Subject: Robots to carry storage racks in our medical stores

Dear design office,

We are the supply agency of a national health service and are preparing a tender for about 1,000 robots a year. Each drives under a storage rack, lifts it, carries it to a picking station and sets it down, so that staff no longer walk the aisles.

A loaded rack weighs up to 600 kg and is 1.2 m square. When carried, its centre of mass is up to 0.8 m above the floor. Its flat underside stands 320 mm above the floor, with an identification code in the middle, and its legs leave 1,100 mm clear both ways. Its feet must rise by at least 30 mm. The robot must turn on the spot under a raised rack while the rack keeps its heading. It must also turn the rack by a quarter within 4 s, to show the picker another side.

Routes are marked by codes on the floor. They include 5% ramps and floor joints with 5 mm steps, and are washed daily. We need 1.8 m/s empty and 0.8 m/s loaded, 7.5 hours on a charge, and recharging within 2 hours at our 48 V, 30 A stations, whose contacts are 150 mm above the floor. One person must be able to change a flat battery where the robot stands. Our workshop lifts take 200 kg, so the robot may weigh no more. EN ISO 3691-4 applies.

We buy spares by open tender, so bearings, motors and operating buttons must have standard mounting sizes.

We understand that you weld and machine handling equipment, have no press tools for thick plate, and assemble with hand tools.

Kind regards,
Head of Warehouse Procurement

The designer's answer:

**What the rack and the route ask**

1. **Height.** The robot is 300 mm high when lowered, 20 mm below the rack. A stroke of 60 mm takes the load face to 360 mm, which raises the feet by 40 mm.
2. **Loads.** The rack weighs 5.9 kN. With about 53 kg of frame and turntable (an estimate), the lift raises 6.4 kN. Robot and rack together are 172 + 600 = 772 kg, or 7.6 kN. A 5% ramp plus 1.5% rolling resistance asks for 7.6 × 0.065 = 0.49 kN of push.

**Turning between the rack's legs**

3. **Two driven wheels on a central axle**, 592 mm apart, turn the robot about its own middle. Its corners, with their safety edges, sweep a radius of 382 + 110 + 5 = 497 mm. A steered wheel at one end would turn it about the other end: with 850 mm ahead of that axle, the circle is at least 1.7 m.

**Grip, empty and loaded**

4. **Rockers instead of springs.** On a rigid chassis, the middle wheels would hang 378 × 0.05 / 2 = 9.5 mm clear at the foot of a ramp. A spring that gave the loaded grip would lift the empty robot, which weighs only 1.7 kN. So each drive wheel shares a rocker with a front caster, and the rear casters share a beam that tilts sideways. The chassis stands on three points, and the drive wheels carry about 7.6 × 178/578 = 2.3 kN, in proportion to the load. A ramp's foot or crest needs 1.9° of rocker swing; the stops allow 2.5° and 2°.
5. **The rocker pivot is 200 mm ahead of the axle**, because the chassis tips forward about it. Counting the rack alone, the rear casters stay down to 9.81 × 200/(800 − 110) = 2.8 m/s². Stopping at 1.5 m/s² on a down ramp asks for 2.0. A pivot at 100 mm would give more grip but tip at 1.4.
6. **Wheel drives.** A 750 W servo and a 14:1 hub reducer give 31 N m a wheel, so 2 × 31/0.0825 = 0.75 kN of push against 0.49. At 3,000 rpm, the 165 mm wheels run at 1.85 m/s. Each reducer takes 8 kN radially and carries about 1.2 kN at rest.

**Lifting without blocking the middle**

7. **Cranks.** Both cameras look through the robot's centre, so a central screw is out. A scissor folded to 10° would need 6.4/tan 10° = 36 kN of push. Two shafts with four 35 mm cranks raise the frame through links, and two coupling rods keep them in step. A 750 W servo through 150:1 gives 2.39 × 150 × 0.88 = 315 N m, or 9.0 kN at mid-stroke, where the cranks have least force. Its 4 N m brake holds 600 N m at the shaft; the load asks for 224.
8. **Two 40 mm posts** in plain bearings guide the frame. They stand 236 mm apart, so the turntable's 360 N m peak puts 1.5 kN on each.
9. **Turntable.** A slewing ring leaves a 176 mm view upward; a central spindle would close it. A 400 W servo through 160:1 gives 179 N m. A 1.2 m square rack has an inertia of 144 kg m², so a quarter turn takes 2√(1.57 × 144/179) = 2.2 s before friction. The wheels hold the reaction with 179/0.592 = 0.30 kN each, of 0.38.
10. **The load plate** is 12 mm aluminium 6061-T6, 900 × 560 mm. It weighs about 12 kg; steel would be about 36. With half the rack on each end, and if only the diagonal screws held, its weakest section would see 2,940 × 302/(334 × 12²/6) = 111 MPa; the alloy yields at about 240.

**Frame, skin and washed floors**

11. **Chassis.** Laser-cut S235 plate, 5 mm for the base and 10 mm for the walls, locates itself by tabs and is welded. It needs no press tools. Bearing seats are finished after welding, which would distort them. The rockers are 15 mm S355, bent once; this needs a heavy press brake, so the bending must be bought in.
12. **Covers** are PC-ABS mouldings, which suit 1,000 sets a year and bring windows, wells and bosses out of the mould. Their walls lean for release.
13. **Water.** Mudguards close the wheel bays toward the boards, and the hub reducers and slewing ring are sealed. The rear casters' openings lie open to fuses and contactors, so splash guards must be added.

**Energy, stopping and cables**

14. **Battery.** A 48 V, 24 Ah pack of 12 kg lies across the rear and slides out on the left. The charging contacts sit 150 mm high at the rear.
15. **Stopping.** A safety controller reads a front laser scanner, safety edges at both ends and two stop buttons. The motors brake first; then the brakes close and power drops.
16. **Cables.** Power runs mostly on the right and signals on the left. Leads to the rockers and lift frame hang free, and none crosses the turntable. Each cover unplugs at one connector.

**Making**

- Plate and sheet: laser cut, bent where needed. Welded frames are drilled, reamed or milled afterwards where fits matter, then powder coated.
- Shafts, pins, housings: turned; running surfaces ground.
- Gears: hobbed and hardened.
- Covers, panels, lenses: injection moulded, with draft and even walls.
- Wheels: turned aluminium hubs with rubber tyres moulded on.
- Bought: servos, reducers, slewing ring, casters, bearings, battery, drivers, sensors and controls.

**Assembly and service**

1. Weld, machine and coat the frames.
2. Fit drivers and lift motor; lower the crank shafts through the walls' open slots and add their bearing housings from outside.
3. Fit rockers, rear beam and casters, then switchgear and boards.
4. Fit the guide deck with its posts, then the lift frame. Tighten the posts last, so that they find their place in their bearings.
5. Add slewing ring, pinion and adapter, then skirts, wheels, battery tray and laser.
6. Slide on the covers from both ends; fit battery, hatch, shrouds and plate.

For a battery change, two hatch screws and two thumb screws come out.

**Check against the brief**

- 600 kg: met in lift, 9.0 kN against 6.4; the strength of links, rockers and welds has to be worked out.
- Centre of mass at 0.8 m: met in braking, 2.8 m/s² against 2.0. Against sliding, the painted plate must show a friction of 2.0/9.81 = 0.20 or get a rubber facing. Sideways, to be tested: the three supports leave about 120 mm, so the rack tips at 9.81 × 120/800 = 1.5 m/s², and bends at 1 m/s must be wider than 0.7 m. That is the tipping point itself, so the safety controller holds loaded bends to half of it, 0.75 m/s², which is 0.7 m/s at that radius. A tilt test must prove this speed.
- Under the rack, feet up 30 mm: met; 20 mm clear, feet up 40.
- Turning between the legs: met; about 995 mm in 1,100. The rack can keep its heading up to 112° a second, the turntable's rated speed.
- Quarter turn in 4 s: met; it takes 4 × 1.57 × 144/4² = 57 N m of 179, which leaves 122 for friction.
- Speed: met; 1.85 m/s at rated motor speed, and 1 m/s set for loaded running.
- Codes: met; one camera looks down and one up.
- 5% ramps: met in push, 0.75 kN against 0.49; the grip for it, 0.49/2.3 = 0.21, must be measured wet.
- 5 mm steps: to be tested. From rest, the loaded front casters need about 1.5 kN, within the drives' 2.3 kN peak but asking for a friction of 0.65. Casters larger than 75 mm must be drawn if a run-up fails on test. Where a wet joint stops it, the robot backs off and takes a run: 5 mm of rise costs 38 J, and 0.8 m/s brings 247.
- 7.5 hours: to be tested; 1,152 Wh allows a mean of 154 W. Loaded running takes 7,600 × 0.015 × 0.8 = 91 W and electronics 46, before the drivers' logic, brakes and losses, so a day's runs must be added up to size the pack.
- Recharging in 2 hours: met. It needs a mean of only 24/2 = 12 A, but the stations give 30 A, and a circuit for 25 A would be 5 A short. So the leads have 6 mm², the battery is specified for 30 A charging, and the 40 A fuse runs at 30/40 = 75% of its rating.
- Battery change by one person: to be tested under a rack. The pack weighs 12 kg and has a handle, but the lowered plate overhangs the hatch screws, which need an angled key.
- 200 kg: not yet shown. The parts add up to an estimated 183 kg, not the specified 172, and a scanner and gear rim are still to come. Their mass must be added, and the first robot weighed.
- Washed floors: missed at the rear casters, which need the splash guards; grip is to be tested. Stopping on a wet down ramp takes 772 × 2.0 = 1.5 kN from wheels that carry 2.3, a friction of about 0.65. Wet floors seldom give that, and the empty robot needs as much, so 1.5 m/s² is only the upper limit. All stops are set gentler, and the scanner's field and the delay before the brakes close longer, to suit the grip measured.
- EN ISO 3691-4: missed low in front, behind a carried rack and round a turning one; the rest is to be assessed. The scanner covers the front only, and its plane, above the 223 mm platform, misses the standard's 200 mm lying test body, so it must be set lower; backward travel relies on the safety edge and is held to 0.1 m/s. A carried rack overhangs that edge by 600 − 475 = 125 mm, so a second scanner must guard the rear, where antenna pod and speaker must make room for it. Its place, the opening in the rear deck, the cables' way round it and its fields between the rack's legs have to be worked out. A turning rack sweeps 0.85 m and its legs cross the scanners' view, so it may turn only inside a station fence with a light curtain that stops the turntable. The fence needs the buyer's word, and the curtain's safe link to the robot has to be worked out.
- Standard spares: met for the 6205 bearings, the 80 and 60 mm motor frames and the 22 mm buttons; missed for the slewing ring, whose hole pattern is its own; to be checked for the flanges of the post bearings. Listed toothed rings of this size are mostly too high for the 30 mm between lift frame and adapter, so both must be redrawn for a flat toothless ring that several makers list, with a separate gear rim.
- 1,000 a year: not shown; the processes suit it, but output is still to be proved and working hours worked out.
- Hand tools: missed for pressed pins, bushes and bearings; a bench press must be provided.

**Not yet safe among pickers**

The model that follows doesn't yet have the rear scanner, the lowered front one, the splash guards, the link to a station's light curtain or the toothless slewing ring with its gear rim. Its release waits for all of them, and for the tests and calculations named above.

design.py (build123d, millimetres) builds the pieces and their assembly, and ends with product, the parts list, where each made piece names the folder of its shop programs. Its other words: bodies: what moves as one, the first standing still; joins: how the copies of a body hold; joints: a tree, each at 0 in the pose drawn; stops: copies that meet at the end of a range; loops: pins that close a linkage; couples: gears, screws, belts and cables; rolls: how it runs on the floor; cables: drawn only; order: each copy with the way it comes from, and how far; show: about six seconds of the product at work; along: threaded on before the wire is fixed; carries: the load of its use; yearly: how many are made in a year; spec: the ratings, loads, sizes and flows of such a product; drives: what moves each axis; tools: tool points with their payload. Part 1 of 5:

FILE: design.py
"""Under-rack lifting robot for 600 kg: two drive wheels on rockers, a crank lift and a turntable."""

import math
from collections import namedtuple
from functools import cache

from build123d import *


FRONT, REAR = 1, -1
LEFT, RIGHT = 1, -1
ENDS, SIDES = (FRONT, REAR), (LEFT, RIGHT)

# ---- Body
LENGTH, WIDTH, HEIGHT, CLEARANCE = 950, 650, 300, 20
BODY_X, BODY_Y, CORNER_R, BOW_R = 469, 320, 110, 680  # half length, half width and radii at the foot
LEAN = 2.5
WALL, THIN, BOND = 3.5, 2.5, 0.1  # covers, fittings, glue line
WALL_BLEND, THIN_BLEND, ROOT_BLEND = 2, 1.25, 1  # inside corners of covers, of fittings, and at the roots of bosses and flanges
EDGE_BREAK = 0.3  # on cut edges that a hand meets
SKIRT_TOP, SKIRT_LIP, SKIRT_GAP = 52, 6, 0.5
DECK_Z = {FRONT: 209, REAR: 232}
RAMP_X, RAMP_R = {FRONT: 78, REAR: -128}, 220
SHOULDER_SPREAD = 1.25  # width of the shoulder for each mm of its height
SHOULDER = {  # slices: height over the deck, half length, half width, corner radius, bow radius
    FRONT: [(-29, 478, 321, 115, 670), (-8, 420, 297.5, 82, 690), (13, 315, 266, 40, 700)],
    REAR: [(-43, 468, 334, 118, 680), (-19, 460, 309.5, 104, 670), (5, 453, 276, 82, 650)],
}
SHOULDER_WALL = {FRONT: (0.5, 1.2), REAR: (2.7, 1.2)}  # how far the inside steps back at the end and at the flank
SHOULDER_H, SHOULDER_BLEND = 21, 8
SEAM_X, SEAM_Z, SEAM_LEAN, SEAM_SINK, SEAM_STRIP = 5, 175, 1, 1.5, 12
ARCH_R, TRIM_R, TRIM_CREST_R, TRIM_RISE = 92, 109, 96, 4.4
SHROUD_Y, SHROUD_R, SHROUD_TOP, SHROUD_WALL, SHROUD_DRAFT, BULGE_R = 244, 273, 274, 3.8, 0.6, 44
SHROUD_V, SHROUD_CORNER = [(-160, SHROUD_Y), (-362, 62)], 30
PLATFORM_Z, PLATFORM_FOOT, PLATFORM_V = 223, 184, [(140, 232), (456, 66)]
OPENING_R = {FRONT: 236, REAR: 242}  # in the decks, under the shroud
COVER_SCREWS = {FRONT: [(92, 256), (300, 110)], REAR: [(-103, 256), (-222, 206)]}
NOSE_SCREW, WELL_D = (318, 60), 13
SETTING_HOLE, STEP_D = 8, 7  # for the shoulder screws of covers, hatch and skirts, and their shoulder
SHROUD_TABS = {FRONT: [((114, 222), 90)], REAR: [((-150, 222), 90), ((-232, 152), 132)]}  # screw, and the way to the wall
SHROUD_SCREWS = {FRONT: [SHROUD_TABS[FRONT][0][0], NOSE_SCREW], REAR: [at for at, _ in SHROUD_TABS[REAR]]}
TAB_REACH, BOSS_DEPTH = 24, 12
LASER_X, LASER_OPENING, NOSE_WINDOW = 407, 80, (64, 174, 198)  # window: width, sill, lintel
SHUT_OFF = 3  # the lean of a window's edge where steel shuts on steel
LASER_SEAM, PLATFORM_HOLES, PLATFORM_HOLE = (300, 146), [(316, 0), (418, -63), (418, 63)], 5  # round the laser: the seam's rear end and width, and three small holes
HATCH_X, HATCH_Y, HATCH_Z, HATCH_GAP = -228, 254, 110, 0.6
HATCH_SCREWS, NOTCH_X, NOTCH_R = [(-282, 268), (-326, 268)], -326, 11
LATCH_TOP = 225
POD_X, POD_SIZE, POD_H, POD_LEAN, POD_SCREW_Y = -416, (50, 48), 38, 6, 15
POD_LAND = (6, 3)  # an upright land at its foot, on which the gate is trimmed
SPEAKER_SLOT = (32, 12, 208)  # width, height, centre height
PANEL_SEAMS, PANEL_SEAM = {FRONT: (130, 161), REAR: (88, 197)}, (1.2, 0.8)  # round the nose window and the speaker slot: width and sill; the groove's width and depth
PANEL_REACH = {FRONT: 18, REAR: 30}  # how far back from the body's end those seams run

# ---- Fittings in the end walls: size of the mouth, its corner radius, depth, lean of the sides
Fitting = namedtuple("Fitting", "w h r depth lean")
FRONT_PANEL, REAR_PANEL = Fitting(138, 53, 9, 23, 3), Fitting(130, 60, 9, 22, 3)
SENSOR_BEZEL, CHARGE_BEZEL, DISPLAY_BEZEL = Fitting(48, 40, 11, 20, 14), Fitting(102, 48, 13, 26, 16), Fitting(117, 70, 4, 17, 1.5)
FLANGE = (6, 1.5)  # at the sides, above and below
FRONT_PANEL_AT, REAR_PANEL_AT, DISPLAY_AT, CHARGE_AT = (160, 153), (-148, 157), (153, 150), (0, 150)  # y, z
SENSOR_Z = {FRONT: 107, REAR: 94}
BUTTON_HOLE, BUTTON_PITCH = 22.3, 46  # IEC 60947-5-1 panel hole
REAR_BUTTONS, MODE_AT, REAR_STOP_AT = [(-45, 14), (-45, -14)], (-6, 0), (38, 0)
SENSOR_SCREWS = [(-10, 0), (10, 0)]
CHARGE_SCREWS, CHARGE_BLOCK, CHARGE_SINK = [(-19, 0), (19, 0)], (52, 24, 5), 12  # the contact block's width, height and corner
CHARGE_BACK, CHARGE_FOOT = 31, [(-352, -16), (-352, 16)]  # from the wall's face to the block's bracket, and that bracket's screws
DISPLAY_SCREWS = [(x, y) for x in (-48, 48) for y in (-25, 25)]
LIGHT_L, LIGHT_W, LIGHT_SCREW, LIGHT_DEPTH = 102, 14, 56, {FRONT: 17, REAR: 31}
LIGHT_ANGLE, LIGHT_Z, LIGHT_CORNER = {FRONT: 55, REAR: 52}, {FRONT: 123, REAR: 85}, {FRONT: 5.5, REAR: 3.5}
BUMPER_Z, BUMPER_H, BUMPER_X, CAP_L, CAP_FLOOR = 26, 11, 272, 34, 2.7
CAP_SCREW_X, EDGE_LEAD_X = BUMPER_X - CAP_L / 4, BUMPER_X + 12
SKIRT_SCREWS = [(112, 299), (300, 299), (408, 234)]
SKIRT_SLOT, SKIRT_WELL = 9, 14  # its screws sit in slots across the robot, which take up the moulding's shrinkage

# ---- Plate and turntable
PLATE_X, PLATE_Y, PLATE_CORNER, PLATE_BOW, PLATE_T, PLATE_EDGE = 450, 280, 90, 600, 12, 1
PLATE_BORE, PLATE_SCREW_R, PLATE_SCREWS, PLATE_CBORE, PLATE_CBORE_DEPTH = 340, 210, 8, 30, 5.5
LABEL_X, LABEL_POCKET, LABEL_DEPTH, LABEL_R, LABEL_T = 331, (64, 92), 4, 3.5, 1
ADAPTER_D, ADAPTER_T = 450, 10
ADAPTER_Z = HEIGHT - PLATE_T - ADAPTER_T
RING_D, RING_BORE, RING_LIP, RING_T, RING_DEPTH, RING_SCREW_R = 336, 194, 176, 2, 22, 161
RING_WINDOW = ((0, -140), 30)
MODULE, BACKLASH = 2.5, 0.25  # all gears
RACE_TEETH, TURN_TEETH, TURN_W, TURN_BEARING, TURN_HEADING = 176, 22, 20, 11, 230  # the pinion's bearing and the motor's heading
RACE_BORE, RACE_SPLIT, RACE_H, RACE_STEP = 310, 376, 28, 4
INNER_SCREW_R, OUTER_SCREW_R, RACE_SCREWS, RACE_CBORE, OUTER_DOWEL_ANGLE = 171, 203, 8, 9, 100
FRAME_TOP, FRAME_T, FRAME_R, HOME_R = 248, 12, 192, 231
FRAME_PLATE, ADAPTER_PLATE = 15, 12  # as cut, before the slewing ring's seats are faced
FRAME_WINDOWS, ARM_R, TURN_ARM_R, HOME_ARM_R = (108, 68), 28, 33, 9  # circle and size of the windows; the ends of the arms
DOWEL_SLOT, ADAPTER_CLEAR = 8, 7  # in the adapter: the second dowel's radial slot, and the screws' holes to ISO 273 coarse
GUARD_Z, GUARD_Y, GUARD_CORNER, GUARD_BORE, GUARD_DRAFT = (216, 276), 227, 20, 440, 0.5
CAMERA, CAMERA_H, CAMERA_SCREW, LAMP_D = 58, 32, 24, 44
CAMERA_PLATE_D, CAMERA_PLATE_T, CAMERA_PLATE_SCREW = 202, 3, 40

# ---- Wheels and suspension
WHEEL_D, WHEEL_W, TRACK, HUB_D = 165, 50, 592, 133
WHEEL_BOLT_R, WHEEL_BOLTS, WHEEL_DOWEL_R, HUB_FACE, HUB_CBORE = 32.5, 6, 35, 16, 8.5
HUB_CBORE_D, HUB_DOWEL_HOLE = 14, 6.2  # the pilot centres the wheel and the bolts drive it; the dowels only line up its holes
HUB_POCKET, DRUM_D, WHEEL_PILOT = 112, 90, 40
AXLE_Z = WHEEL_D / 2
CASTER_X, CASTER_Y, CASTER_D, CASTER_W, CASTER_GAP, TRAIL = 378, 84, 75, 28, 6, 20
CASTER_TOP, CASTER_PLATE_T, CASTER_HOLE = 96, 8, 140
CASTER_PLATE, CASTER_PITCH = (85, 100), (60, 80)  # EN 12532 top plate and its holes
PIVOT_X, PIVOT_Z, PIVOT_D = 200, 110, 25
ROCKER_SWING = [-2.5, 2]
ROCKER_Y, ROCKER_T, ROCKER_R, ROCKER_BEND_R, ROCKER_ARM_X, ROCKER_END_Y = 240, 15, 62, 35, 316, 43
ROCKER_BELLY, ROCKER_WINDOWS = [(90, 40), (200, 66), (280, 86)], [((112, 96), 62)]
REDUCER_PILOT, REDUCER_SCREW_R, REDUCER_SCREWS, HUB_REDUCER_L = 92, 54, 6, 34
BOSS_D, BOSS_L, BUSH_D, BUSH_L, BUSH_FLANGE = 42, 58, 28, 15, 1.5
BEAM_Y, BEAM_Z, EAR_SPAN, LUG_W, KEEL_TOP = 156, 77, 80, 36, 55
HAUNCH_FOOT, HAUNCH_TOP = 62, 80  # the keel's height at the front lug and at the rear wall
BEAM_PIN_D, BEAM_BUSH_D, BEAM_SWING = 20, 23, 3
STOP_D, STOP_L, BEAM_STOP_Y = 20, 40, 150
SHIM_T = 1.5  # of a pack that is chosen at assembly, from nothing to twice that, to leave the end play
MUDGUARD_X, MUDGUARD_Y, MUDGUARD_TOP, MUDGUARD_T, MUDGUARD_FOOT = 91, (259, 283, 298, 307), 180, 1.5, 22  # inside; y: inner edge, feet, roof, legs

# ---- Chassis
BASE_T, STEEL_T, TAB_L, TAB_H, SLOT_PLAY = 5, 10, 36, 4, 0.2
FLOOR = CLEARANCE + BASE_T
SIDE_Y, SIDE_TOP, FRONT_WALL_X, REAR_WALL_X, REAR_WALL_Y, TRAY_Z = 192, 192, 295, -298, 215, 117  # inner faces
SIDE_TABS, CROSS_TABS = (-205, -90, 75, 220), (-165, 165)
MOTOR_WINDOW, WHEEL_CUT, VIEW_D = (108, 136), (90, 224), 110
FORK_ROOT, FORK_TIP, FORK_TOP = 308, 334, 178  # the fork at the head of a side wall, whose jaws stop the rocker
SIDE_WINDOWS = [(90, 34, (160, 54)), (44, 96, (-94, 100))]  # width, height, middle
PINION_WINDOW, DRIVER_HOLE = 60, 12  # in the side walls, for the lift pinion and for the screws of its reducer
FRONT_WINDOWS, REAR_WINDOWS = [(132, 74, (102, 88)), (56, 32, (78, 160))], [(40, 54, (110, 71))]
GUIDE_T, GUIDE_W, GUIDE_SCREWS, GUIDE_DOWEL_X = 8, 96, (-205, -60, 0, 75), 35
GUIDE_TOP = SIDE_TOP + GUIDE_T

# ---- Lift
STROKE = 60
CRANK_R, COUPLING_R, SHAFT_Z, LINK_X, LINK_L, LINK_LEAN = 35, 55, 120, 140, 123, 8.5
CRANK_Y, CRANK_T, LINK_T, LINK_BOW, EYE_R, COLLAR, LUG_T = 140, 24, 15, 17, 16, 2, 20
CRANK_PLATE, BEARING_FLOAT = 25, 1.5  # a crank as cut, before it is faced; the room beside each right-hand bearing
PIN_D, PIN_BUSH_D, PIN_PLAY, PIN_PRESS = 16, 18, 0.04, 0.03
SHAFT_D, GEAR_SEAT_D, CRANK_SEAT_D, JOURNAL_D, GEAR_Y = 40, 35, 30, 25, 72
BEARING_D, BEARING_W, HOUSING_D, SPIGOT_D, HOUSING_SCREW_R, HOUSING_T = 52, 15, 84, 60, 36, 10  # 6205
GEAR_TEETH, LIFT_TEETH, GEAR_W, GEAR_HUB_D, GEAR_HUB_L, MESH_ANGLE = 60, 20, 25, 56, 18, 30
MOUNT_Y, LIFT_REDUCER_L, LIFT_PINION_W = 75, 92, 36
POST_AT, POST_D, POST_SEAT_D, POST_SEAT, POST_SCREW_R = (70, 95), 40, 44, 1, 12
LINEAR_D, LINEAR_L, LINEAR_FLANGE, LINEAR_SCREW_R = 52, 40, 8, 32
CRANK_HUB_R, LINK_W, SPACER_D = 26, 22, 34.5
ROD_BELOW, ROD_ABOVE = 8, 15  # the edges of a coupling rod, from its pins
KEY_ANGLE, KEY_L = 135, 23  # from a crank's keyway to its lift arm
LIMIT_Y, POST_SPARE = -60, 3
HALF_SWEEP = math.degrees(math.asin(STROKE / 2 / CRANK_R))
END_SWEEP = math.degrees(math.acos((SPACER_D / 2 + ROD_BELOW) / COUPLING_R))  # here the rods land on the shafts' spacers
SHAFT_X = {end: end * LINK_X - CRANK_R + LINK_LEAN for end in ENDS}
FRAME_Z = FRAME_TOP - FRAME_T

# ---- Drives: frame, pilot, bolt circle, screw, shaft, shaft length, and the lengths of stator, brake and encoder
Servo = namedtuple("Servo", "frame pilot circle screw shaft nose stator brake encoder")
SERVO_750, SERVO_400 = Servo(80, 70, 90, 5, 19, 30, 88, 34, 22), Servo(60, 50, 70, 4, 14, 25, 76, 30, 19)
HUB_RATIO, LIFT_RATIO, TURN_RATIO = 14, 50, 20
LIFT_FACE, TURN_FACE = (70, 85, 6, 22), (40, 52, 5, 16)  # the reducers' pilot, bolt circle, screw and shaft
CLAMP_WALL, CLAMP_AT = 11, 11  # the reducers' input hub, and its screw from the motor's face
PINION_SEAT = 14  # from the lift reducer's face to its pinion
TURN_DROP, TURN_REACH = 60, 55  # from the right-angle reducer's face to its input axis, and on to the motor

# ---- Electrics
BATTERY_X, BATTERY_SIZE, TRAY_T, TRAY_SIDE = -320, (138, 490, 106), 3, 28
TRAY_Y, SOCKET_EAR, LATCH_SCREWS = 272, 38, [(-264, 262), (-362, 262)]
GRIP_SIZE, GRIP_Z, HOLDER_D = (100, 34, 26), 58, 20  # the battery's grip, the height of its floor, and the buffer that bears on it
GRIP_LIP = (8, 16)  # thickness and height of the lip that the fingers hook behind
FLARE_Y, FLARE_L, FLARE_ANGLE, FLARE_FOOT = 251, 14, 30, 9  # the ends of the tray's walls lead the battery in from 7 aside
TRAY_SCREW_Y = (-195, -60, 60, 195)
SHELF_Z, SHELF_T, SHELF_Y, DEPTH_X = 175, 4, 40, 447  # the laser's bracket
DRIVER_X, DRIVER_Y, BOX_L, BOX_EAR = 230, 106, 92, 53
RACK_T, RACK_Z, RACK_Y, RACK_FOOT, RACK_L = 3, 41, 160, 22, 120  # the electronics tray
BOARD_SIZE, BOARD_T, BOARD_AT, BOARD_LIFT, BOARD_EDGE = (160, 76), 1.6, (-200, 250), 10, 5
LIGHT_BOARD, BOARD_HOLE, CLINCH_HOLE = (122, 16), 3.2, {4: 5.4, 5: 6.4}
CONTACTORS, FUSE_AT, SWITCHGEAR_EAR = [(-345, -243), (-345, 243)], (-358, -197), 27
SAFETY_AT, SAFETY_SIZE, SAFETY_EAR = (-165, 0), (110, 80, 45), 62
POWER_PLUGS = {"48 V": (-69, 8), "switch": (70, -12), **{name: (18 * k - 54, -30) for k, name in enumerate(("precharge", "right driver", "left driver", "computer", "safety", "control"))}}
CONTROL_PLUGS = {"rear": (-49, 30), "charge": (-22, 30), "battery": (-7, 30), "supply": (9, 30), "front": (44, 30), **{name: (72, 13 * k - 19.5) for k, name in enumerate(("can", "low", "high", "home"))}}
BOX_PLUGS, LIGHT_PLUG = (-36, -14, 14, 36), (17, 0)
CONNECTOR_SIZE, CONNECTOR_AT = (24, 70, 22), {FRONT: (330, 165), REAR: (-408, 130)}  # under each cover's deck
DUCT_SIZE, DUCT_AT = (40, 66, 30), (-92, 95)
RISE_X, TRUNK_Y, TAIL_Y, LOOP_AT, NOSE_TIE_Z, TAIL_TIE_Y = 152, 246, 226, (-34, 85), 146, -48  # where the cables run
TIE_BASE, TIE_H, TIE_D, CABLE_POST_Y, CABLE_POST_TOP = 20, 14, 16, 92, 104


# ======================================================================== helpers
def polar(radius, angle, about=(0, 0)):
    return about[0] + radius * math.cos(math.radians(angle)), about[1] + radius * math.sin(math.radians(angle))


def circle_of(radius, count, start=0, about=(0, 0)):
    return [polar(radius, start + 360 * k / count, about) for k in range(count)]


def tan(angle):
    return math.tan(math.radians(angle))


def both(points):
    """The points, and their mirror images on the other side."""
    return [(x, side * y) for x, y in points for side in SIDES]


def square_of(half, about=(0, 0)):
    return [(about[0] + u * half, about[1] + v * half) for u in (-1, 1) for v in (-1, 1)]


def facing(place, way=1):
    """The way that a place's z points, or the opposite."""
    return tuple(round(way * v, 4) for v in place.z_axis.direction)


UP, DOWN = (0, 0, 1), (0, 0, -1)
ON_FLOOR = (Align.CENTER, Align.CENTER, Align.MIN)
HANGING = (Align.CENTER, Align.CENTER, Align.MAX)
PITCH = {3: 0.5, 4: 0.7, 5: 0.8, 6: 1, 8: 1.25, 10: 1.5}  # ISO 261 coarse
CLEAR = {3: 3.4, 4: 4.5, 5: 5.5, 6: 6.6, 8: 9, 10: 11}  # ISO 273 medium
KEYS = {16: (5, 5, 3, 2.3), 22: (6, 6, 3.5, 2.8), 30: (8, 7, 4, 3.3), 35: (10, 8, 5, 3.3)}  # DIN 6885: width, height, depth in shaft, in hub
CLIP_GROOVE, CLIP_D, CLIP_T = 12, 23, 1.3  # DIN 6799 12
WASHER_D, LARGE_WASHER_D, WASHER_T, PINION_WASHER_T = 30, 46, 5, 2.5  # on the shaft ends
LEAD_IN, RUNNING, PILOT_PLAY, END_PLAY = 0.5, 0.05, 0.1, 0.6
DOWEL_SLIP, DOWEL_PRESS, BUSH_PRESS = 6.03, 0.02, 0.04
DOWEL_SEAT, RACE_DOWEL_L, DECK_DOWEL_L = 9, 18, 14  # pressed in that deep; blind holes keep them captive
BORING_STOCK = 0.8  # on a diameter that is bored after welding

# A hole: where it starts, which way it goes, its size and depth, "drill", "tap" or "ream", and its countersink.
Bore = namedtuple("Bore", "at along d depth kind through sink", defaults=("drill", True, 0))


def through(points, top, d, kind="drill", sink=0, depth=None):
    return [Bore((x, y, top), DOWN, d, depth or top, kind, True, sink) for x, y in points]


def reamed(points, top, d):
    """Reamed holes through a plate, with a lead-in at both faces."""
    sink = d + 2 * LEAD_IN
    return [*through(points, top, d, "ream", sink), *[Bore((x, y, 0), UP, d - 2, 2, "drill", True, sink) for x, y in points]]


def blind(points, along, d, depth, kind="tap"):
    return [Bore(p, along, d, depth, kind, False) for p in points]


def drill_size(hole):
    return round(hole.d - PITCH[hole.d] + 0.01, 1) if hole.kind == "tap" else round(hole.d - (0.2 if hole.d < 13 else 0.5), 1) if hole.kind == "ream" else hole.d


def drill_depth(hole):
    """How far the drill's full diameter goes."""
    return hole.depth + (0 if hole.through else {"tap": 3 * PITCH.get(hole.d, 1), "ream": 0.5, "drill": 0}[hole.kind])


def turned(profile):
    """A solid of revolution about Z from its (radius, z) corners."""
    with BuildPart() as body:
        with BuildSketch(Plane.XZ):
            Polygon(*profile, align=None)
        revolve(axis=Axis.Z)
    return body.part


def bores(holes):
    """The solids that the holes take away."""
    tools = []
    for hole in holes:
        r, core, deep = hole.d / 2, drill_size(hole) / 2, drill_depth(hole)
        mouth = [(hole.sink / 2, 0), (r, hole.sink / 2 - r)] if hole.sink else [(r, 0)]
        foot = [(0, deep)] if hole.through else [(core, hole.depth), (core, deep), (0, deep + core * tan(31))]
        tools.append(Location(Plane(hole.at, z_dir=hole.along)) * turned(list(dict.fromkeys([(0, 0), *mouth, (r, hole.depth), *foot]))))
    return tools


def threads(holes):
    return [{"male": False, "d": h.d, "pitch": PITCH[h.d], "from": list(h.at), "to": [a + h.depth * b for a, b in zip(h.at, h.along)]} for h in holes if h.kind == "tap"]


def tapered(outline, z0, z1, lean, true_at=None):
    """A sketch drawn out from z0 to z1, leaning in by the angle; it has its true size at true_at, or else at z0."""
    with BuildPart() as body:
        with BuildSketch(Plane.XY.offset(z0)):
            add(outline)
        extrude(amount=z1 - z0, dir=UP)
        sides = body.faces().filter_by(lambda face: abs(face.normal_at().Z) < 0.5)
        draft(sides, Plane.XY.offset(z0 if true_at is None else true_at), math.copysign(lean, z1 - z0))
    return body.part


def pad(w, h, r, at=(0, 0)):
    """A rounded rectangle; a slot if the radius is half its width."""
    with BuildSketch() as outline:
        with Locations(at):
            if 2 * r < min(w, h):
                RectangleRounded(w, h, r)
            else:
                SlotOverall(max(w, h), min(w, h), rotation=90 * (h > w))
    return outline.sketch


def disc(radius, at):
    """A circle that starts and ends on its -X side."""
    with BuildSketch() as outline:
        with Locations(Location(at, 180)):
            Circle(radius)
    return outline.sketch


def grown(size, by):
    """Width, height and corner radius, that much larger all round."""
    return size[0] + 2 * by, size[1] + 2 * by, size[2] + by


def drafted(size, z0, z1, lean, true_at=0):
    """A rounded rectangle that narrows from z0 to z1 by the angle, and has its size at true_at."""
    return tapered(pad(*size[:3]), z0, z1, lean, true_at)


def peg(d, z0, z1, lean=1):
    """A drafted round boss or core pin, d across at z0 and narrower toward z1."""
    return turned([(0, z0), (d / 2, z0), (d / 2 - abs(z1 - z0) * tan(lean), z1), (0, z1)])


def tangent_points(a, ra, b, rb):
    """Where the line on the left of a to b touches both circles."""
    angle = math.degrees(math.atan2(b[1] - a[1], b[0] - a[0]) + math.acos((ra - rb) / math.dist(a, b)))
    return polar(ra, angle, a), polar(rb, angle, b)


def lever(a, ra, b, rb):
    """Two circles and the web between them."""
    with BuildSketch() as outline:
        Polygon(*tangent_points(b, rb, a, ra)[::-1], *tangent_points(a, ra, b, rb)[::-1], align=None)
        for centre, r in ((a, ra), (b, rb)):
            with Locations(centre):
                Circle(r)
    return outline.sketch


def toothed(teeth):
    """An involute gear's outline, 20 degrees, with a tooth on +X."""
    pitch_r = MODULE * teeth / 2
    base_r, tip_r, root_r = pitch_r * math.cos(math.radians(20)), pitch_r + MODULE, pitch_r - 1.25 * MODULE
    involute = lambda r: math.tan(a := math.acos(min(base_r / r, 1))) - a
    half = lambda r: math.degrees((math.pi * MODULE / 2 - BACKLASH) / 2 / pitch_r + involute(pitch_r) - involute(r))
    foot_r, step = max(base_r, root_r), 360 / teeth
    flank, edges = (foot_r, (foot_r + tip_r) / 2, tip_r), []
    for at in (k * step for k in range(teeth)):
        for way in (-1, 1):
            edges.append(Edge.make_three_point_arc(*(polar(r, at + way * half(r)) for r in flank)))
            if foot_r > root_r:
                edges.append(Edge.make_line(*(polar(r, at + way * half(foot_r)) for r in (root_r, foot_r))))
        edges.append(Edge.make_three_point_arc(*(polar(tip_r, at + way * half(tip_r)) for way in (-1, 0, 1))))
        edges.append(Edge.make_three_point_arc(*(polar(root_r, at + a) for a in (half(foot_r), step / 2, step - half(foot_r)))))
    return Face(Wire(edges))


def keyway(bore):
    """The keyway of a hub, on +X."""
    width, _, _, depth = KEYS[bore]
    with BuildSketch() as outline:
        Rectangle(bore / 2 + depth, width, align=(Align.MIN, Align.CENTER))
    return outline.sketch


def folded(path, thickness, radius):
    """The section of a bent sheet, from the corners of its middle line."""
    middle = Wire.make_polygon(path, close=False)
    middle = middle.fillet_2d(radius + thickness / 2, [v for v in middle.vertices() if min(math.dist((v.X, v.Y), p) for p in (path[0], path[-1])) > 1])
    with BuildSketch() as section:
        trace(middle.edges(), line_width=thickness)
    return section.sketch


def slab(outline, thickness, holes=()):
    """A flat piece: its outline drawn up from z = 0, then drilled."""
    with BuildPart() as plate:
        extrude(outline, amount=thickness, dir=UP)
        if holes:
            add(bores(holes), mode=Mode.SUBTRACT)
    return plate.part


def chamfered(profile, corners, size=LEAD_IN):
    """The profile, with the corners of these numbers broken."""
    out = []
    for k, (r, z) in enumerate(profile):
        ends = profile[k - 1], profile[(k + 1) % len(profile)]
        out += [(r + (u - r) * size / math.dist((r, z), (u, v)), z + (v - z) * size / math.dist((r, z), (u, v))) for u, v in ends] if k in corners else [(r, z)]
    return out


def steps(*stages):
    """The corners of a stepped round from its (diameter, from, to) stages."""
    return [(d / 2, z) for d, *ends in stages for z in ends]


def rod(*stages):
    return turned(list(dict.fromkeys([(0, stages[0][1]), *steps(*stages), (0, stages[-1][2])])))


def meshing(angle, teeth, pinion_teeth, toward):
    """The angle at which a pinion meshes, if it stands that way from a gear at the given angle."""
    return toward + 180 - (180 - teeth * (toward - angle)) / pinion_teeth


# Where things stand
TURN_AT = polar(MODULE * (RACE_TEETH + TURN_TEETH) / 2, TURN_BEARING)
LIFT_AT = polar(MODULE * (GEAR_TEETH + LIFT_TEETH) / 2, 180 + MESH_ANGLE, (SHAFT_X[REAR], SHAFT_Z))
LOW_PIN = {end: polar(CRANK_R, -HALF_SWEEP, (SHAFT_X[end], SHAFT_Z)) for end in ENDS}
ROD_PIN = {end: polar(COUPLING_R, 90 - HALF_SWEEP, (SHAFT_X[end], SHAFT_Z)) for end in ENDS}
LINK_TILT = math.degrees(math.asin((LINK_X - LOW_PIN[FRONT][0]) / LINK_L))
TOP_PIN_Z = polar(LINK_L, 90 - LINK_TILT, LOW_PIN[FRONT])[1]
LIFT_ENDS = [round(z + math.sqrt(LINK_L ** 2 - (LINK_X - x) ** 2) - TOP_PIN_Z, 2) for x, z in (polar(CRANK_R, way * END_SWEEP, (SHAFT_X[FRONT], SHAFT_Z)) for way in (-1, 1))]
POSTS = [(end * POST_AT[0], end * POST_AT[1]) for end in ENDS]
LUGS = [(end * LINK_X, side * (CRANK_Y + LUG_T / 2)) for end in ENDS for side in SIDES]
CASTERS = [(end * CASTER_X, side * CASTER_Y) for end in ENDS for side in SIDES]


# ======================================================================== skin
def corner_centre(half_length, half_width, corner, bow):
    return half_length - bow + math.sqrt((bow - corner) ** 2 - (half_width - corner) ** 2), half_width - corner


def end_line(half_length, half_width, corner, bow):
    """One end seen from above: corner, bow, corner."""
    centre = corner_centre(half_length, half_width, corner, bow)
    x, y = polar(corner, math.degrees(math.asin(centre[1] / (bow - corner))), centre)
    with BuildLine() as line:
        RadiusArc((centre[0], -half_width), (x, -y), -corner)
        ThreePointArc((x, -y), (half_length, 0), (x, y))
        RadiusArc((x, y), (centre[0], half_width), -corner)
    return line.line


def plan(half_length, half_width, corner, bow):
    """An outline with straight flanks, round corners and bowed ends."""
    x = corner_centre(half_length, half_width, corner, bow)[0]
    with BuildSketch() as outline:
        with BuildLine():
            add(end_line(half_length, half_width, corner, bow))
            mirror(about=Plane.YZ)
            for side in SIDES:
                Line((-x, side * half_width), (x, side * half_width))
        make_face()
    return outline.sketch


def leaned(z):
    """How far the wall has leaned in at that height."""
    return (z - CLEARANCE) * tan(LEAN)


def body_plan(inset):
    return plan(BODY_X - inset, BODY_Y - inset, CORNER_R - inset, BOW_R - inset)


def wall_block(inset, z0, z1):
    return tapered(body_plan(inset + leaned(z0)), z0, z1, LEAN)


def ramp_z(x):
    return DECK_Z[FRONT] + (DECK_Z[REAR] - DECK_Z[FRONT]) * (x - RAMP_X[FRONT]) / (RAMP_X[REAR] - RAMP_X[FRONT])


def over_decks(drop=0):
    """All that lies above the two decks and the ramp between them."""
    with BuildPart() as air:
        with BuildSketch(Plane.XZ):
            with BuildLine():
                deck = FilletPolyline(*[(x, DECK_Z[end] - drop) for end in ENDS for x in (end * LENGTH, RAMP_X[end])[::end]], radius=RAMP_R)
                Polyline(deck @ 0, (LENGTH, 2 * HEIGHT), (-LENGTH, 2 * HEIGHT), deck @ 1)
            make_face()
        extrude(amount=WIDTH, both=True)
    return air.part


def shoulder_slice(end, row, inset):
    """One level slice of the shoulder; its flanks swell where the deck ramps."""
    rise, half_length, half_width, corner, bow = row
    at_end, at_flank = (step * inset / WALL for step in SHOULDER_WALL[end])
    sizes = half_length - at_end, half_width - at_flank, corner - at_flank, bow - at_end
    overlap = -20
    swell = SHOULDER_SPREAD * (ramp_z(end * overlap) - DECK_Z[end])
    with BuildSketch(Plane.XY.offset(DECK_Z[end] + rise - inset).rotated((0, 0, 90 - 90 * end))) as level:
        with BuildLine():
            add(end_line(*sizes))
            for side in SIDES:
                FilletPolyline((overlap, side * (sizes[1] + swell)), (abs(RAMP_X[end]), side * sizes[1]), (corner_centre(*sizes)[0], side * sizes[1]), radius=RAMP_R / SHOULDER_SPREAD)
            Line(*both([(overlap, sizes[1] + swell)]))
        make_face()
    return level.sketch


def seam(end):
    """This half's face of the seam, which widens upward; the half lies above the plane."""
    return Plane((end * SEAM_X, 0, SEAM_Z), z_dir=(end, 0, -tan(SEAM_LEAN)))


@cache
def skin(end, inset=0):
    """One half of the body as a solid, or what lies that far inside its surface."""
    slices = [shoulder_slice(end, row, inset) for row in SHOULDER[end]]
    waist = DECK_Z[end] + SHOULDER[end][0][0] + 1
    with BuildPart() as half:
        loft(slices)
        with Locations((0, 0, waist - inset)):
            Box(2 * LENGTH, 2 * WIDTH, HEIGHT, align=HANGING)
        add(wall_block(inset, SKIRT_TOP + SKIRT_GAP - inset, SHROUD_TOP), mode=Mode.INTERSECT)
        add(over_decks(inset), mode=Mode.SUBTRACT)
        split(bisect_by=Plane((-end * 2 * SEAM_X, 0, 0), z_dir=(end, 0, 0)))
        creases = [e for e in half.edges() if e.bounding_box().min.Z > waist - inset and e.bounding_box().size.Z < 15 and end * e.center().X > 0 and is_crease(half.part, e)]
        fillet(creases, WALL_BLEND if inset else SHOULDER_BLEND)
    return half.part


def is_crease(solid, edge):
    a, b = (face.normal_at(edge @ 0.5) for face in solid.faces() if edge in face.edges())
    return a.get_angle(b) > 3


def on_wall(end, centre, radius, angle, z):
    """A place on a curved stretch of the wall: z points out, y up."""
    x, y = polar(radius - leaned(z), angle, centre)
    out = Vector(end * math.cos(math.radians(angle)), math.sin(math.radians(angle)), 0)
    return Location(Plane((end * x, y, z), x_dir=Vector(UP).cross(out), z_dir=out))


def on_bow(end, y, z):
    return on_wall(end, (BODY_X - BOW_R, 0), BOW_R, math.degrees(math.asin(y / (BOW_R - leaned(z)))), z)


def on_corner(end, side):
    x, y = corner_centre(BODY_X, BODY_Y, CORNER_R, BOW_R)
    return on_wall(end, (x, side * y), CORNER_R, side * LIGHT_ANGLE[end], LIGHT_Z[end])


def on_flank(side, x, z):
    """A place on the flat flank: z points out of the leaning wall."""
    return Location(Plane((x, side * (BODY_Y - leaned(z)), z), x_dir=(-side, 0, 0), z_dir=(0, side, tan(LEAN))))


def behind_wall(radius, z, inset):
    """What lies that far behind a curved wall, seen from a place on it."""
    r, reach = radius - leaned(z), 2 * LIGHT_L
    return Location(Plane((0, 0, -r), x_dir=DOWN, z_dir=(0, 1, 0))) * peg(2 * (r - inset + reach * tan(LEAN)), -reach, reach, LEAN)


FITTINGS = {
    FRONT: [*[(FRONT_PANEL, side * FRONT_PANEL_AT[0], FRONT_PANEL_AT[1]) for side in SIDES], (SENSOR_BEZEL, 0, SENSOR_Z[FRONT])],
    REAR: [(REAR_PANEL, *REAR_PANEL_AT), (DISPLAY_BEZEL, *DISPLAY_AT), (CHARGE_BEZEL, *CHARGE_AT), (SENSOR_BEZEL, 0, SENSOR_Z[REAR])],
}
LIGHT_SIZE = {FRONT: (LIGHT_W, LIGHT_L, LIGHT_W / 2), REAR: (LIGHT_L, LIGHT_W, LIGHT_W / 2)}
LIGHT_SCREWS = {FRONT: [(0, way * LIGHT_SCREW) for way in (-1, 1)], REAR: [(way * LIGHT_SCREW, 0) for way in (-1, 1)]}
TAPPING_PILOT = {2.9: 2.3, 3.5: 2.8, 4.2: 3.4}


# ======================================================================== covers
def end_windows(end):
    """The windows of an end wall, all drawn along X."""
    windows = [(w * math.sqrt(1 - (y / BOW_R) ** 2), h, r, y, z) for (w, h, r, *_), y, z in FITTINGS[end]]
    if end == REAR:
        windows.append((*SPEAKER_SLOT[:2], SPEAKER_SLOT[1] / 2, 0, SPEAKER_SLOT[2]))
    return [Location(Plane(on_bow(end, y, z).position, x_dir=(0, end, 0), z_dir=(end, 0, 0))) * drafted((w, h, r), 80, -24, 1) for w, h, r, y, z in windows]


def panel_seam(end):
    """The outline of the panel round the nose window or the speaker slot: a groove in the cover."""
    (width, sill), (wide, deep) = PANEL_SEAMS[end], PANEL_SEAM
    size = (width, 2 * (DECK_Z[end] + 4 - sill), 4)
    place = Location(Plane((end * BODY_X, 0, sill + size[1] / 2), x_dir=(0, end, 0), z_dir=(end, 0, 0)))
    with BuildPart() as groove:
        add(place * drafted(grown(size, wide / 2), 60, -PANEL_REACH[end], 0.5, -PANEL_REACH[end]))
        add(place * drafted(grown(size, -wide / 2), -PANEL_REACH[end], 60, 0.5, -PANEL_REACH[end]), mode=Mode.SUBTRACT)
        add(Pos(-end * deep, 0, -deep) * skin(end), mode=Mode.SUBTRACT)
        split(bisect_by=Plane.XY.offset(DECK_Z[end] + 2), keep=Keep.BOTTOM)
    return groove.part


def light_window(end, side):
    """A light's slot is drawn along Y by the arch's slide, so it takes the width that the bar has when seen from the side."""
    (wide, high, _), radius, place = LIGHT_SIZE[end], CORNER_R - leaned(LIGHT_Z[end]), on_corner(end, side)
    reach = [(place * Pos(t, 0, math.sqrt((radius - inset) ** 2 - t ** 2) - radius)).position.X for t in (-wide / 2, wide / 2) for inset in (0, WALL)]
    slant = -end * tan(LEAN) * math.cos(math.radians(LIGHT_ANGLE[end])) * (high > wide)
    slot = Plane(((min(reach) + max(reach)) / 2, place.position.Y, LIGHT_Z[end]), x_dir=(1, 0, -slant), z_dir=(0, side, 0))
    return Location(slot) * drafted((max(reach) - min(reach), high, LIGHT_CORNER[end]), 70, -56, 0.5, -WALL)


def arch(side):
    return Location(Plane((0, side * BODY_Y, AXLE_Z), z_dir=(0, side, 0))) * peg(2 * ARCH_R + 8.4, 70, -20)


def hatch_room(gap):
    """The corner of the body that the battery hatch takes, less the gap; its faces lean for both moulds."""
    slope = tan(0.7)
    with BuildPart() as room:
        Box(2 * LENGTH, 2 * WIDTH, 2 * HEIGHT)
        for normal in ((-1, slope, slope), (0, 1, slope), (0, slope, 1)):
            split(bisect_by=Plane((HATCH_X, HATCH_Y, HATCH_Z), z_dir=normal).offset(gap))
    return room.part


def deck_opening(end):
    with BuildSketch() as opening:
        add(disc(OPENING_R[end], (0, 0)))
        if end == FRONT:
            add([disc(BULGE_R - SHROUD_WALL, TURN_AT), pad(LASER_X + LASER_OPENING / 2, LASER_OPENING, 4, ((LASER_X + LASER_OPENING / 2) / 2, 0))])
        else:
            add(disc(HOME_ARM_R + 9, (-HOME_R, 0)))
        fillet([v for v in opening.vertices() if 0 < end * v.X < LASER_X and abs(v.Y) > 1], 6)
    return opening.sketch


def deck_windows(end):
    """The opening under the shroud, and the notch for the nose window."""
    deck = DECK_Z[end]
    windows = [tapered(deck_opening(end), HEIGHT, deck - (28 if end == FRONT else 18), 0.6, deck)]
    if end == FRONT:
        windows.append(tapered(pad(60, NOSE_WINDOW[0], 2, (BODY_X, 0)), HEIGHT, NOSE_WINDOW[1], 0.6, NOSE_WINDOW[1]))
    return windows


def cover_pockets(end):
    """The wells and holes that are sunk into a cover from above."""
    deck, pockets = DECK_Z[end], []
    for x, y in both(COVER_SCREWS[end]):
        pockets += [Pos(x, y) * peg(WELL_D + 1, deck + 2, GUIDE_TOP + THIN), Pos(x, y) * peg(SETTING_HOLE, GUIDE_TOP + THIN, GUIDE_TOP - 1)]
    pockets += [Pos(x, y) * peg(TAPPING_PILOT[3.5] + 0.1, deck + 1, deck - BOSS_DEPTH - 1, 0.5) for x, y in both(SHROUD_SCREWS[end])]
    if end == REAR:
        pockets += [Pos(POD_X, y) * peg(d, deck + 1, deck - WALL - 1) for y, d in ((-POD_SCREW_Y, 4.8), (POD_SCREW_Y, 4.8), (0, 7))]
    return pockets


def cover_bosses(end):
    """The wells of the cover's own screws, and the bosses for the shroud's."""
    deck = DECK_Z[end]
    wells = [Pos(x, y) * peg(WELL_D + 1 + 2 * THIN, min(max(ramp_z(x), DECK_Z[FRONT]), deck) - WALL / 2, GUIDE_TOP) for x, y in both(COVER_SCREWS[end])]
    return wells + [Pos(x, y) * peg(8, deck - 1, deck - BOSS_DEPTH) for x, y in both(SHROUD_SCREWS[end])]


def room_under(solid, bosses):
    """The room inside a moulding, less the bosses that hang from its roof; their roots are blended."""
    with BuildPart() as room:
        add(solid)
        add(bosses, mode=Mode.SUBTRACT)
        rims = [wire for face in room.faces() for wire in face.inner_wires()]
        fillet([e for wire in rims for e in wire.edges()], ROOT_BLEND)
    return room.part


def cover_hollow(end):
    return room_under(skin(end, WALL), cover_bosses(end))


def cover(end):
    with BuildPart() as half:
        add(skin(end))
        add(cover_hollow(end), mode=Mode.SUBTRACT)
        split(bisect_by=seam(end))
        add([*deck_windows(end), *cover_pockets(end)], mode=Mode.SUBTRACT)
        add([*end_windows(end), panel_seam(end)], mode=Mode.SUBTRACT)
        for side in SIDES:
            add([light_window(end, side), arch(side)], mode=Mode.SUBTRACT)
        if end == REAR:
            add(hatch_room(0), mode=Mode.SUBTRACT)
    return half.part


def make_front_cover():
    return cover(FRONT)


def make_rear_cover():
    return cover(REAR)


def hatch_pockets():
    return [Pos(x, y) * pin for x, y in HATCH_SCREWS for pin in (peg(WELL_D - 0.5, DECK_Z[REAR] + 1, LATCH_TOP + THIN), peg(SETTING_HOLE, LATCH_TOP + THIN, LATCH_TOP - 1))]


def hatch_hollow():
    return room_under(skin(REAR, WALL), [Pos(x, y) * peg(WELL_D + 4.5, DECK_Z[REAR] - 2, LATCH_TOP) for x, y in HATCH_SCREWS])


def finger_notch():
    return Location(Plane((NOTCH_X, BODY_Y, HATCH_Z - 2), z_dir=(0, 1, 0))) * peg(2 * NOTCH_R + 4, 10, -20, 0)


def make_hatch():
    with BuildPart() as hatch:
        add(skin(REAR))
        add(hatch_hollow(), mode=Mode.SUBTRACT)
        add(hatch_room(HATCH_GAP), mode=Mode.INTERSECT)
        add([*hatch_pockets(), finger_notch()], mode=Mode.SUBTRACT)
    return hatch.part


def collar_plan(end, inset=0):
    with BuildSketch() as outline:
        if end == FRONT:
            add(disc(SHROUD_R - inset, (0, 0)))
            with Locations((-SHROUD_CORNER, 0)):
                Rectangle(2 * SHROUD_R, 2 * (SHROUD_Y - inset), align=(Align.MIN, Align.CENTER), mode=Mode.INTERSECT)
            add(disc(BULGE_R - inset, TURN_AT))
        else:
            Polygon((SHROUD_CORNER, SHROUD_Y), *SHROUD_V, *[(x, -y) for x, y in SHROUD_V[::-1]], (SHROUD_CORNER, -SHROUD_Y), align=None)
            if inset:
                offset(amount=-inset)
        fillet([v for v in outline.vertices() if end * v.X > 0], SHROUD_CORNER)
    return outline.sketch


def platform_plan(inset):
    with BuildSketch() as outline:
        Polygon(*[(x, -y) for x, y in PLATFORM_V], *PLATFORM_V[::-1], align=None)
        if inset:
            offset(amount=-inset)
        fillet(outline.vertices().group_by(Axis.X)[-1], 9 - inset)
    return outline.sketch


def shroud_hollows(end):
    """What is hollowed out of a shroud from below: the platform's inside, round its screw wells, and the nose window."""
    if end == REAR:
        return []
    with BuildPart() as hollow:
        add(tapered(platform_plan(3), PLATFORM_FOOT - 1, PLATFORM_Z - 3, LEAN, PLATFORM_FOOT))
        fillet([e for e in hollow.edges().group_by(Axis.Z)[-1] if e.center().X > SHROUD_R], WALL_BLEND)
        add(tapered(pad(30, NOSE_WINDOW[0], 2, (PLATFORM_V[1][0], 0)), PLATFORM_FOOT - 1, NOSE_WINDOW[2], SHUT_OFF, sum(NOSE_WINDOW[1:]) / 2))
    return [room_under(hollow.part, [Pos(x, y) * peg(WELL_D + 2, PLATFORM_Z, DECK_Z[FRONT] - 1) for x, y in both([NOSE_SCREW])])]


def laser_seam():
    """The outline of the panel round the laser: a groove in the platform."""
    (tail, width), (wide, deep) = LASER_SEAM, PANEL_SEAM
    size, floor = (2 * (BODY_X + width - tail), width, width / 2), PLATFORM_Z - deep
    with BuildPart() as groove:
        with Locations((BODY_X + width, 0)):
            add(drafted(grown(size, wide / 2), PLATFORM_Z + 1, floor, 2, floor))
            add(drafted(grown(size, -wide / 2), floor, PLATFORM_Z + 1, 2, floor), mode=Mode.SUBTRACT)
    return groove.part


def collar_cove():
    """The blend between the platform and the collar, up to the platform's rounded edges."""
    collar = tapered(collar_plan(FRONT), PLATFORM_Z, SHROUD_TOP, SHROUD_DRAFT, DECK_Z[FRONT])
    path = Wire([e for e in collar.edges().group_by(Axis.Z)[0] if e.center().X > PLATFORM_V[0][0]])
    outward, leg, sunk = Vector((path @ 0).X, (path @ 0).Y), 1.5 * WALL_BLEND, -0.1
    with BuildPart() as cove:
        with BuildSketch(Plane(path @ 0, x_dir=outward, z_dir=outward.cross(Vector(UP)))):
            with BuildLine():
                Bezier((sunk, leg), (sunk, sunk), (leg, sunk))
                Polyline((leg, sunk), (leg, -1), (-1, -1), (-1, leg), (sunk, leg))
            make_face()
        sweep(path=path)
        add(tapered(platform_plan(2.5), PLATFORM_Z - 3, SHROUD_TOP, LEAN, PLATFORM_FOOT), mode=Mode.INTERSECT)
    return cove.part


def shroud_block(end):
    """A shroud before its platform is hollowed and it is set on the deck."""
    deck, low = DECK_Z[end], DECK_Z[FRONT] - 4
    with BuildPart() as block:
        add(tapered(collar_plan(end), low, SHROUD_TOP, SHROUD_DRAFT, DECK_Z[FRONT]))
        if end == FRONT:
            platform = tapered(platform_plan(0), PLATFORM_FOOT, PLATFORM_Z, LEAN).solid()
            add(platform.fillet(2, [e for e in platform.edges().group_by(Axis.Z)[-1] if e.center().X > SHROUD_R]))
            add(collar_cove())
            add(tapered(pad(LASER_OPENING, LASER_OPENING, 4, (LASER_X, 0)), PLATFORM_Z + 1, PLATFORM_Z - 4, 1, PLATFORM_Z - 3), mode=Mode.SUBTRACT)
            for x, y in both([NOSE_SCREW]):
                add(Pos(x, y) * peg(WELL_D - 3, PLATFORM_Z + 1, deck + THIN), mode=Mode.SUBTRACT)
            add([laser_seam(), *[Pos(x, y) * peg(PLATFORM_HOLE, PLATFORM_Z + 1, PLATFORM_Z - 4) for x, y in PLATFORM_HOLES]], mode=Mode.SUBTRACT)
        add(tapered(collar_plan(end, SHROUD_WALL), SHROUD_TOP + 1, PLATFORM_FOOT - 1, SHROUD_DRAFT, DECK_Z[FRONT]), mode=Mode.SUBTRACT)
        with BuildSketch(Plane.XY.offset(deck - 1)):
            for (x, y), heading in SHROUD_TABS[end]:
                for side in SIDES:
                    add(lever((x, side * y), 6, polar(TAB_REACH, side * heading, (x, side * y)), 13))
            add(collar_plan(end, SHROUD_WALL / 2), mode=Mode.INTERSECT)
        extrude(amount=1 + THIN)
        for x, y in both(SHROUD_SCREWS[end]):
            add(Pos(x, y) * peg(4, deck + THIN + 0.5, deck - 2), mode=Mode.SUBTRACT)
        split(bisect_by=seam(end))
    return block.part


def shroud(end):
    with BuildPart() as half:
        add(shroud_block(end))
        add([skin(end), *shroud_hollows(end)], mode=Mode.SUBTRACT)
    return half.part


def make_front_shroud():
    return shroud(FRONT)


def make_rear_shroud():
    return shroud(REAR)


SKIRT_HOLES = [Bore((x, side * BODY_Y, z), (0, -side, 0), d, WALL + 2) for side in SIDES for x, z, d in ((CAP_SCREW_X, BUMPER_Z, CLEAR[3]), (EDGE_LEAD_X, BUMPER_Z + 2, 4))]  # for the safety edge


def skirt_hollow():
    """The room under a skirt's ledge."""
    with BuildPart() as room:
        add(wall_block(WALL, CLEARANCE - 1, SKIRT_TOP - 3))
        for x, y in both(SKIRT_SCREWS):
            add(Pos(x, y) * peg(SKIRT_WELL + 2 * THIN, SKIRT_TOP, FLOOR), mode=Mode.SUBTRACT)
    return room.part

def skirt_ends():
    """The wheel arch, and all beyond it."""
    with BuildPart() as beyond:
        with BuildSketch(Plane.XZ):
            with Locations((0, AXLE_Z)):
                Circle(ARCH_R)
            Rectangle(LENGTH, 2 * HEIGHT, align=(Align.MAX, Align.CENTER))
            Polygon((0, SKIRT_TOP), (ARCH_R + 6, SKIRT_TOP), (ARCH_R + 7, SKIRT_TOP + 2 * SKIRT_LIP), (0, SKIRT_TOP + 2 * SKIRT_LIP), align=None)
        extrude(amount=WIDTH, both=True)
    return beyond.part


def skirt_moulding():
    lip = WALL + 0.3
    slot = tapered(pad(SETTING_HOLE, SKIRT_SLOT, SETTING_HOLE / 2), FLOOR + THIN - SKIRT_TOP, FLOOR - SKIRT_TOP, 1)
    with BuildPart() as skirt:
        add([wall_block(0, CLEARANCE, SKIRT_TOP), wall_block(lip, SKIRT_TOP, SKIRT_TOP + SKIRT_LIP)])
        add(tapered(body_plan(lip + THIN + leaned(SKIRT_TOP)), SKIRT_TOP + SKIRT_LIP + 1, SKIRT_TOP - 3, 1), mode=Mode.SUBTRACT)
        add(wall_block(WALL, CLEARANCE - 1, SKIRT_TOP - 3), mode=Mode.SUBTRACT)
        for x, y in both(SKIRT_SCREWS):
            with Locations((x, y, SKIRT_TOP)):
                Cylinder(17, 3, align=HANGING)
                add(peg(SKIRT_WELL + 2 * THIN, 0, FLOOR - SKIRT_TOP))
                add([peg(SKIRT_WELL, 0, FLOOR + THIN - SKIRT_TOP), slot], mode=Mode.SUBTRACT)
        add(skirt_ends(), mode=Mode.SUBTRACT)
    return skirt.part


def make_skirt():
    with BuildPart() as skirt:
        add(skirt_moulding())
        add(bores(SKIRT_HOLES), mode=Mode.SUBTRACT)
    return skirt.part


def make_arch_trim():
    """A quarter of the flare round a wheel, about the axle; z = 0 is the cover's face."""
    lip = WALL - 0.2
    with BuildPart() as trim:
        with BuildSketch(Plane.XZ):
            with BuildLine():
                Polyline((ARCH_R, BOND), (ARCH_R + 0.1, -lip), (ARCH_R + 2.1, -lip), (ARCH_R + 2.2, BOND), (TRIM_R, BOND), (TRIM_R, 0.9))
                RadiusArc((TRIM_R, 0.9), (TRIM_CREST_R, TRIM_RISE), -40)
                RadiusArc((TRIM_CREST_R, TRIM_RISE), (ARCH_R, BOND), -7)
            make_face()
        revolve(axis=Axis.Z)
        quarter = pad(WHEEL_D, WHEEL_D, 1, (SEAM_X + WHEEL_D / 2, SKIRT_TOP + SKIRT_GAP - AXLE_Z + WHEEL_D / 2))
        add(tapered(quarter, BOND, 2 * lip, 1).fuse(tapered(quarter, BOND, -2 * lip, 1)), mode=Mode.INTERSECT)
    return trim.part


def make_mirrored_arch_trim():
    with BuildPart() as trim:
        add(make_arch_trim())
        mirror(about=Plane.YZ, mode=Mode.REPLACE)
    return trim.part


def seam_corners():
    """The seam strip's outer edge, whose corners are blended, and the rest of its outline; x is the product's y, y its z."""
    deck, foot, wide = ramp_z(0), AXLE_Z + ARCH_R, SEAM_STRIP - 2
    shoulder = deck - SHOULDER_H
    flank, collar = BODY_Y - leaned(shoulder) - SEAM_SINK, SHROUD_Y - SEAM_SINK
    crest = flank - SHOULDER_H * SHOULDER_SPREAD
    outer = [(flank + TRIM_RISE, foot), (flank + TRIM_RISE, foot + 6), (flank, shoulder), (crest, deck - SEAM_SINK), (collar, deck - SEAM_SINK)]
    return outer, [(collar, SHROUD_TOP), (collar - wide, SHROUD_TOP), (collar - wide, deck - SEAM_STRIP), (crest - 3, deck - SEAM_STRIP), (flank - wide, shoulder - 4), (flank - wide, foot)]


def make_seam_strip():
    """Rubber that closes the seam from the arch to the shroud's rim, a little below the covers' faces."""
    outer, rest = seam_corners()
    with BuildPart() as strip:
        with BuildSketch():
            with BuildLine():
                FilletPolyline(*outer, radius=SHOULDER_BLEND)
                Polyline(outer[-1], *rest, outer[0])
            make_face()
        extrude(amount=SEAM_STRIP, dir=UP)
    return strip.part


def pod_hollow():
    with BuildPart() as room:
        add(drafted(grown((*POD_SIZE, 14), -THIN), 0, POD_H - THIN, POD_LEAN))
        fillet(room.edges().group_by(Axis.Z)[-1], 2.5)
        for side in SIDES:
            with Locations((0, side * POD_SCREW_Y)):
                add(peg(8.4, POD_H, 0, 0.5), mode=Mode.SUBTRACT)
                add(peg(TAPPING_PILOT[4.2] + 0.1, 0, POD_H - THIN, 0.5))
    return room.part


def pod_outside():
    with BuildPart() as pod:
        add(drafted((*POD_SIZE, 14), 0, POD_H, POD_LEAN))
        fillet(pod.edges().group_by(Axis.Z)[-1], 2.5 + THIN)
        add(tapered(pad(2, POD_LAND[0], 0.5, (POD_SIZE[0] / 2 - 1, 0)), 0, POD_LAND[1], 0.6))
    return pod.part


def make_antenna_pod():
    with BuildPart() as pod:
        add(pod_outside())
        add(pod_hollow(), mode=Mode.SUBTRACT)
    return pod.part


# ======================================================================== panels, bezels and lenses, bonded behind the covers' windows, in a jig
def tub(size, wall=0):
    """The room in a recess, or its outside at that wall; the floor is blended into the sides."""
    with BuildPart() as body:
        add(drafted(grown(size, wall), 1, -size.depth - wall, size.lean, -WALL))
        fillet(body.edges().group_by(Axis.Z)[0], THIN_BLEND + wall)
    return body.part


def fitting(size, z, holes, window=None):
    """A recess with a flange that lies on the inside of the bowed wall; z = 0 is the wall's face."""
    with BuildPart() as recess:
        add(drafted(grown((size.w + 2 * FLANGE[0], size.h + 2 * FLANGE[1], size.r), THIN), 0, 2 - size.depth, 0.6))
        add(behind_wall(BOW_R, z, WALL + BOND + THIN), mode=Mode.SUBTRACT)
        add(tub(size, THIN))
        add(behind_wall(BOW_R, z, WALL + BOND), mode=Mode.INTERSECT)
        fillet([e for face in recess.faces() for wire in face.inner_wires() for e in wire.edges()], ROOT_BLEND)
        add(tub(size), mode=Mode.SUBTRACT)
        with BuildSketch(Plane.XY.offset(-size.depth)):
            for at, d in holes:
                with Locations(at):
                    Circle(d / 2)
            if window:
                add(pad(*window))
        extrude(amount=-THIN, mode=Mode.SUBTRACT)
    return recess.part


def make_front_panel():
    return fitting(FRONT_PANEL, FRONT_PANEL_AT[1], [((k * BUTTON_PITCH, 0), BUTTON_HOLE) for k in (-1, 0, 1)])


def make_rear_panel():
    return fitting(REAR_PANEL, REAR_PANEL_AT[1], [(at, BUTTON_HOLE) for at in (*REAR_BUTTONS, MODE_AT, REAR_STOP_AT)])


def make_sensor_bezel():
    return fitting(SENSOR_BEZEL, SENSOR_Z[FRONT], [((0, 0), 9), *[(at, CLEAR[3]) for at in SENSOR_SCREWS]])


def make_charge_bezel():
    """Stands clear of the contact block, which the chassis carries."""
    return fitting(CHARGE_BEZEL, CHARGE_AT[1], [], grown(CHARGE_BLOCK, 2))


def make_display_bezel():
    return fitting(DISPLAY_BEZEL, DISPLAY_AT[1], [((0, 0), 20), *[(at, CLEAR[3]) for at in DISPLAY_SCREWS]])


def lens_hollows(end):
    """The inside of the bar, and the holes of its bosses."""
    depth, z = LIGHT_DEPTH[end], LIGHT_Z[end]
    holes = [Pos(x, y) * peg(TAPPING_PILOT[2.9] + 0.1, -depth, 0, 0.6) & behind_wall(CORNER_R, z, WALL + BOND + 1.3) for x, y in LIGHT_SCREWS[end]]
    return [drafted(grown(LIGHT_SIZE[end], -THIN), -depth, 5, 0.6, -WALL) & behind_wall(CORNER_R, z, THIN), *holes]


def lens(end):
    """A light bar that fills its slot, with a flange and two bosses for the light board."""
    size, z = LIGHT_SIZE[end], LIGHT_Z[end]
    long = 2 * LIGHT_SCREW + 10
    flange = (LIGHT_W + 10, long, 6) if end == FRONT else (long, LIGHT_W + 10, 6)
    depth = LIGHT_DEPTH[end]
    with BuildPart() as bar:
        add(drafted(grown(size, -0.3), -depth, 5, 0.6, -WALL) & behind_wall(CORNER_R, z, 0))
        add(Pos(0, 0, -depth) * slab(pad(*flange), depth) & behind_wall(CORNER_R, z, WALL + BOND))
        add(behind_wall(CORNER_R, z, WALL + BOND + 2), mode=Mode.SUBTRACT)
        for x, y in LIGHT_SCREWS[end]:
            add(Pos(x, y) * peg(6.6, 0, -depth, 0.6) & behind_wall(CORNER_R, z, WALL + 1))
        add(lens_hollows(end), mode=Mode.SUBTRACT)
    return bar.part


def make_front_lens():
    return lens(FRONT)


def make_rear_lens():
    return lens(REAR)


SIDE_MID = SIDE_Y + STEEL_T / 2
RACK_SCREWS = both([(DRIVER_X + way * (RACK_L / 2 - 15), RACK_Y + RACK_FOOT - 7) for way in (-1, 1)])
BOARD_HOLES = [(u * (BOARD_SIZE[0] / 2 - BOARD_EDGE), v * (BOARD_SIZE[1] / 2 - BOARD_EDGE)) for u in (-1, 1) for v in (-1, 1)]
STANDOFFS = [(BOARD_AT[0] + x, side * BOARD_AT[1] + y) for side in SIDES for x, y in BOARD_HOLES]
SWITCHGEAR_SCREWS = [*[(x + way * SWITCHGEAR_EAR, y) for x, y in (*CONTACTORS, FUSE_AT) for way in (-1, 1)], *both([(SAFETY_AT[0], SAFETY_EAR)])]
MUDGUARD_FEET = [(end * (MUDGUARD_X + MUDGUARD_FOOT / 2 + 2), sum(MUDGUARD_Y[:2]) / 2) for end in ENDS]
MUDGUARD_SCREWS = both(MUDGUARD_FEET)
SKIRT_POINTS = [(end * x, y) for end in ENDS for x, y in both(SKIRT_SCREWS)]
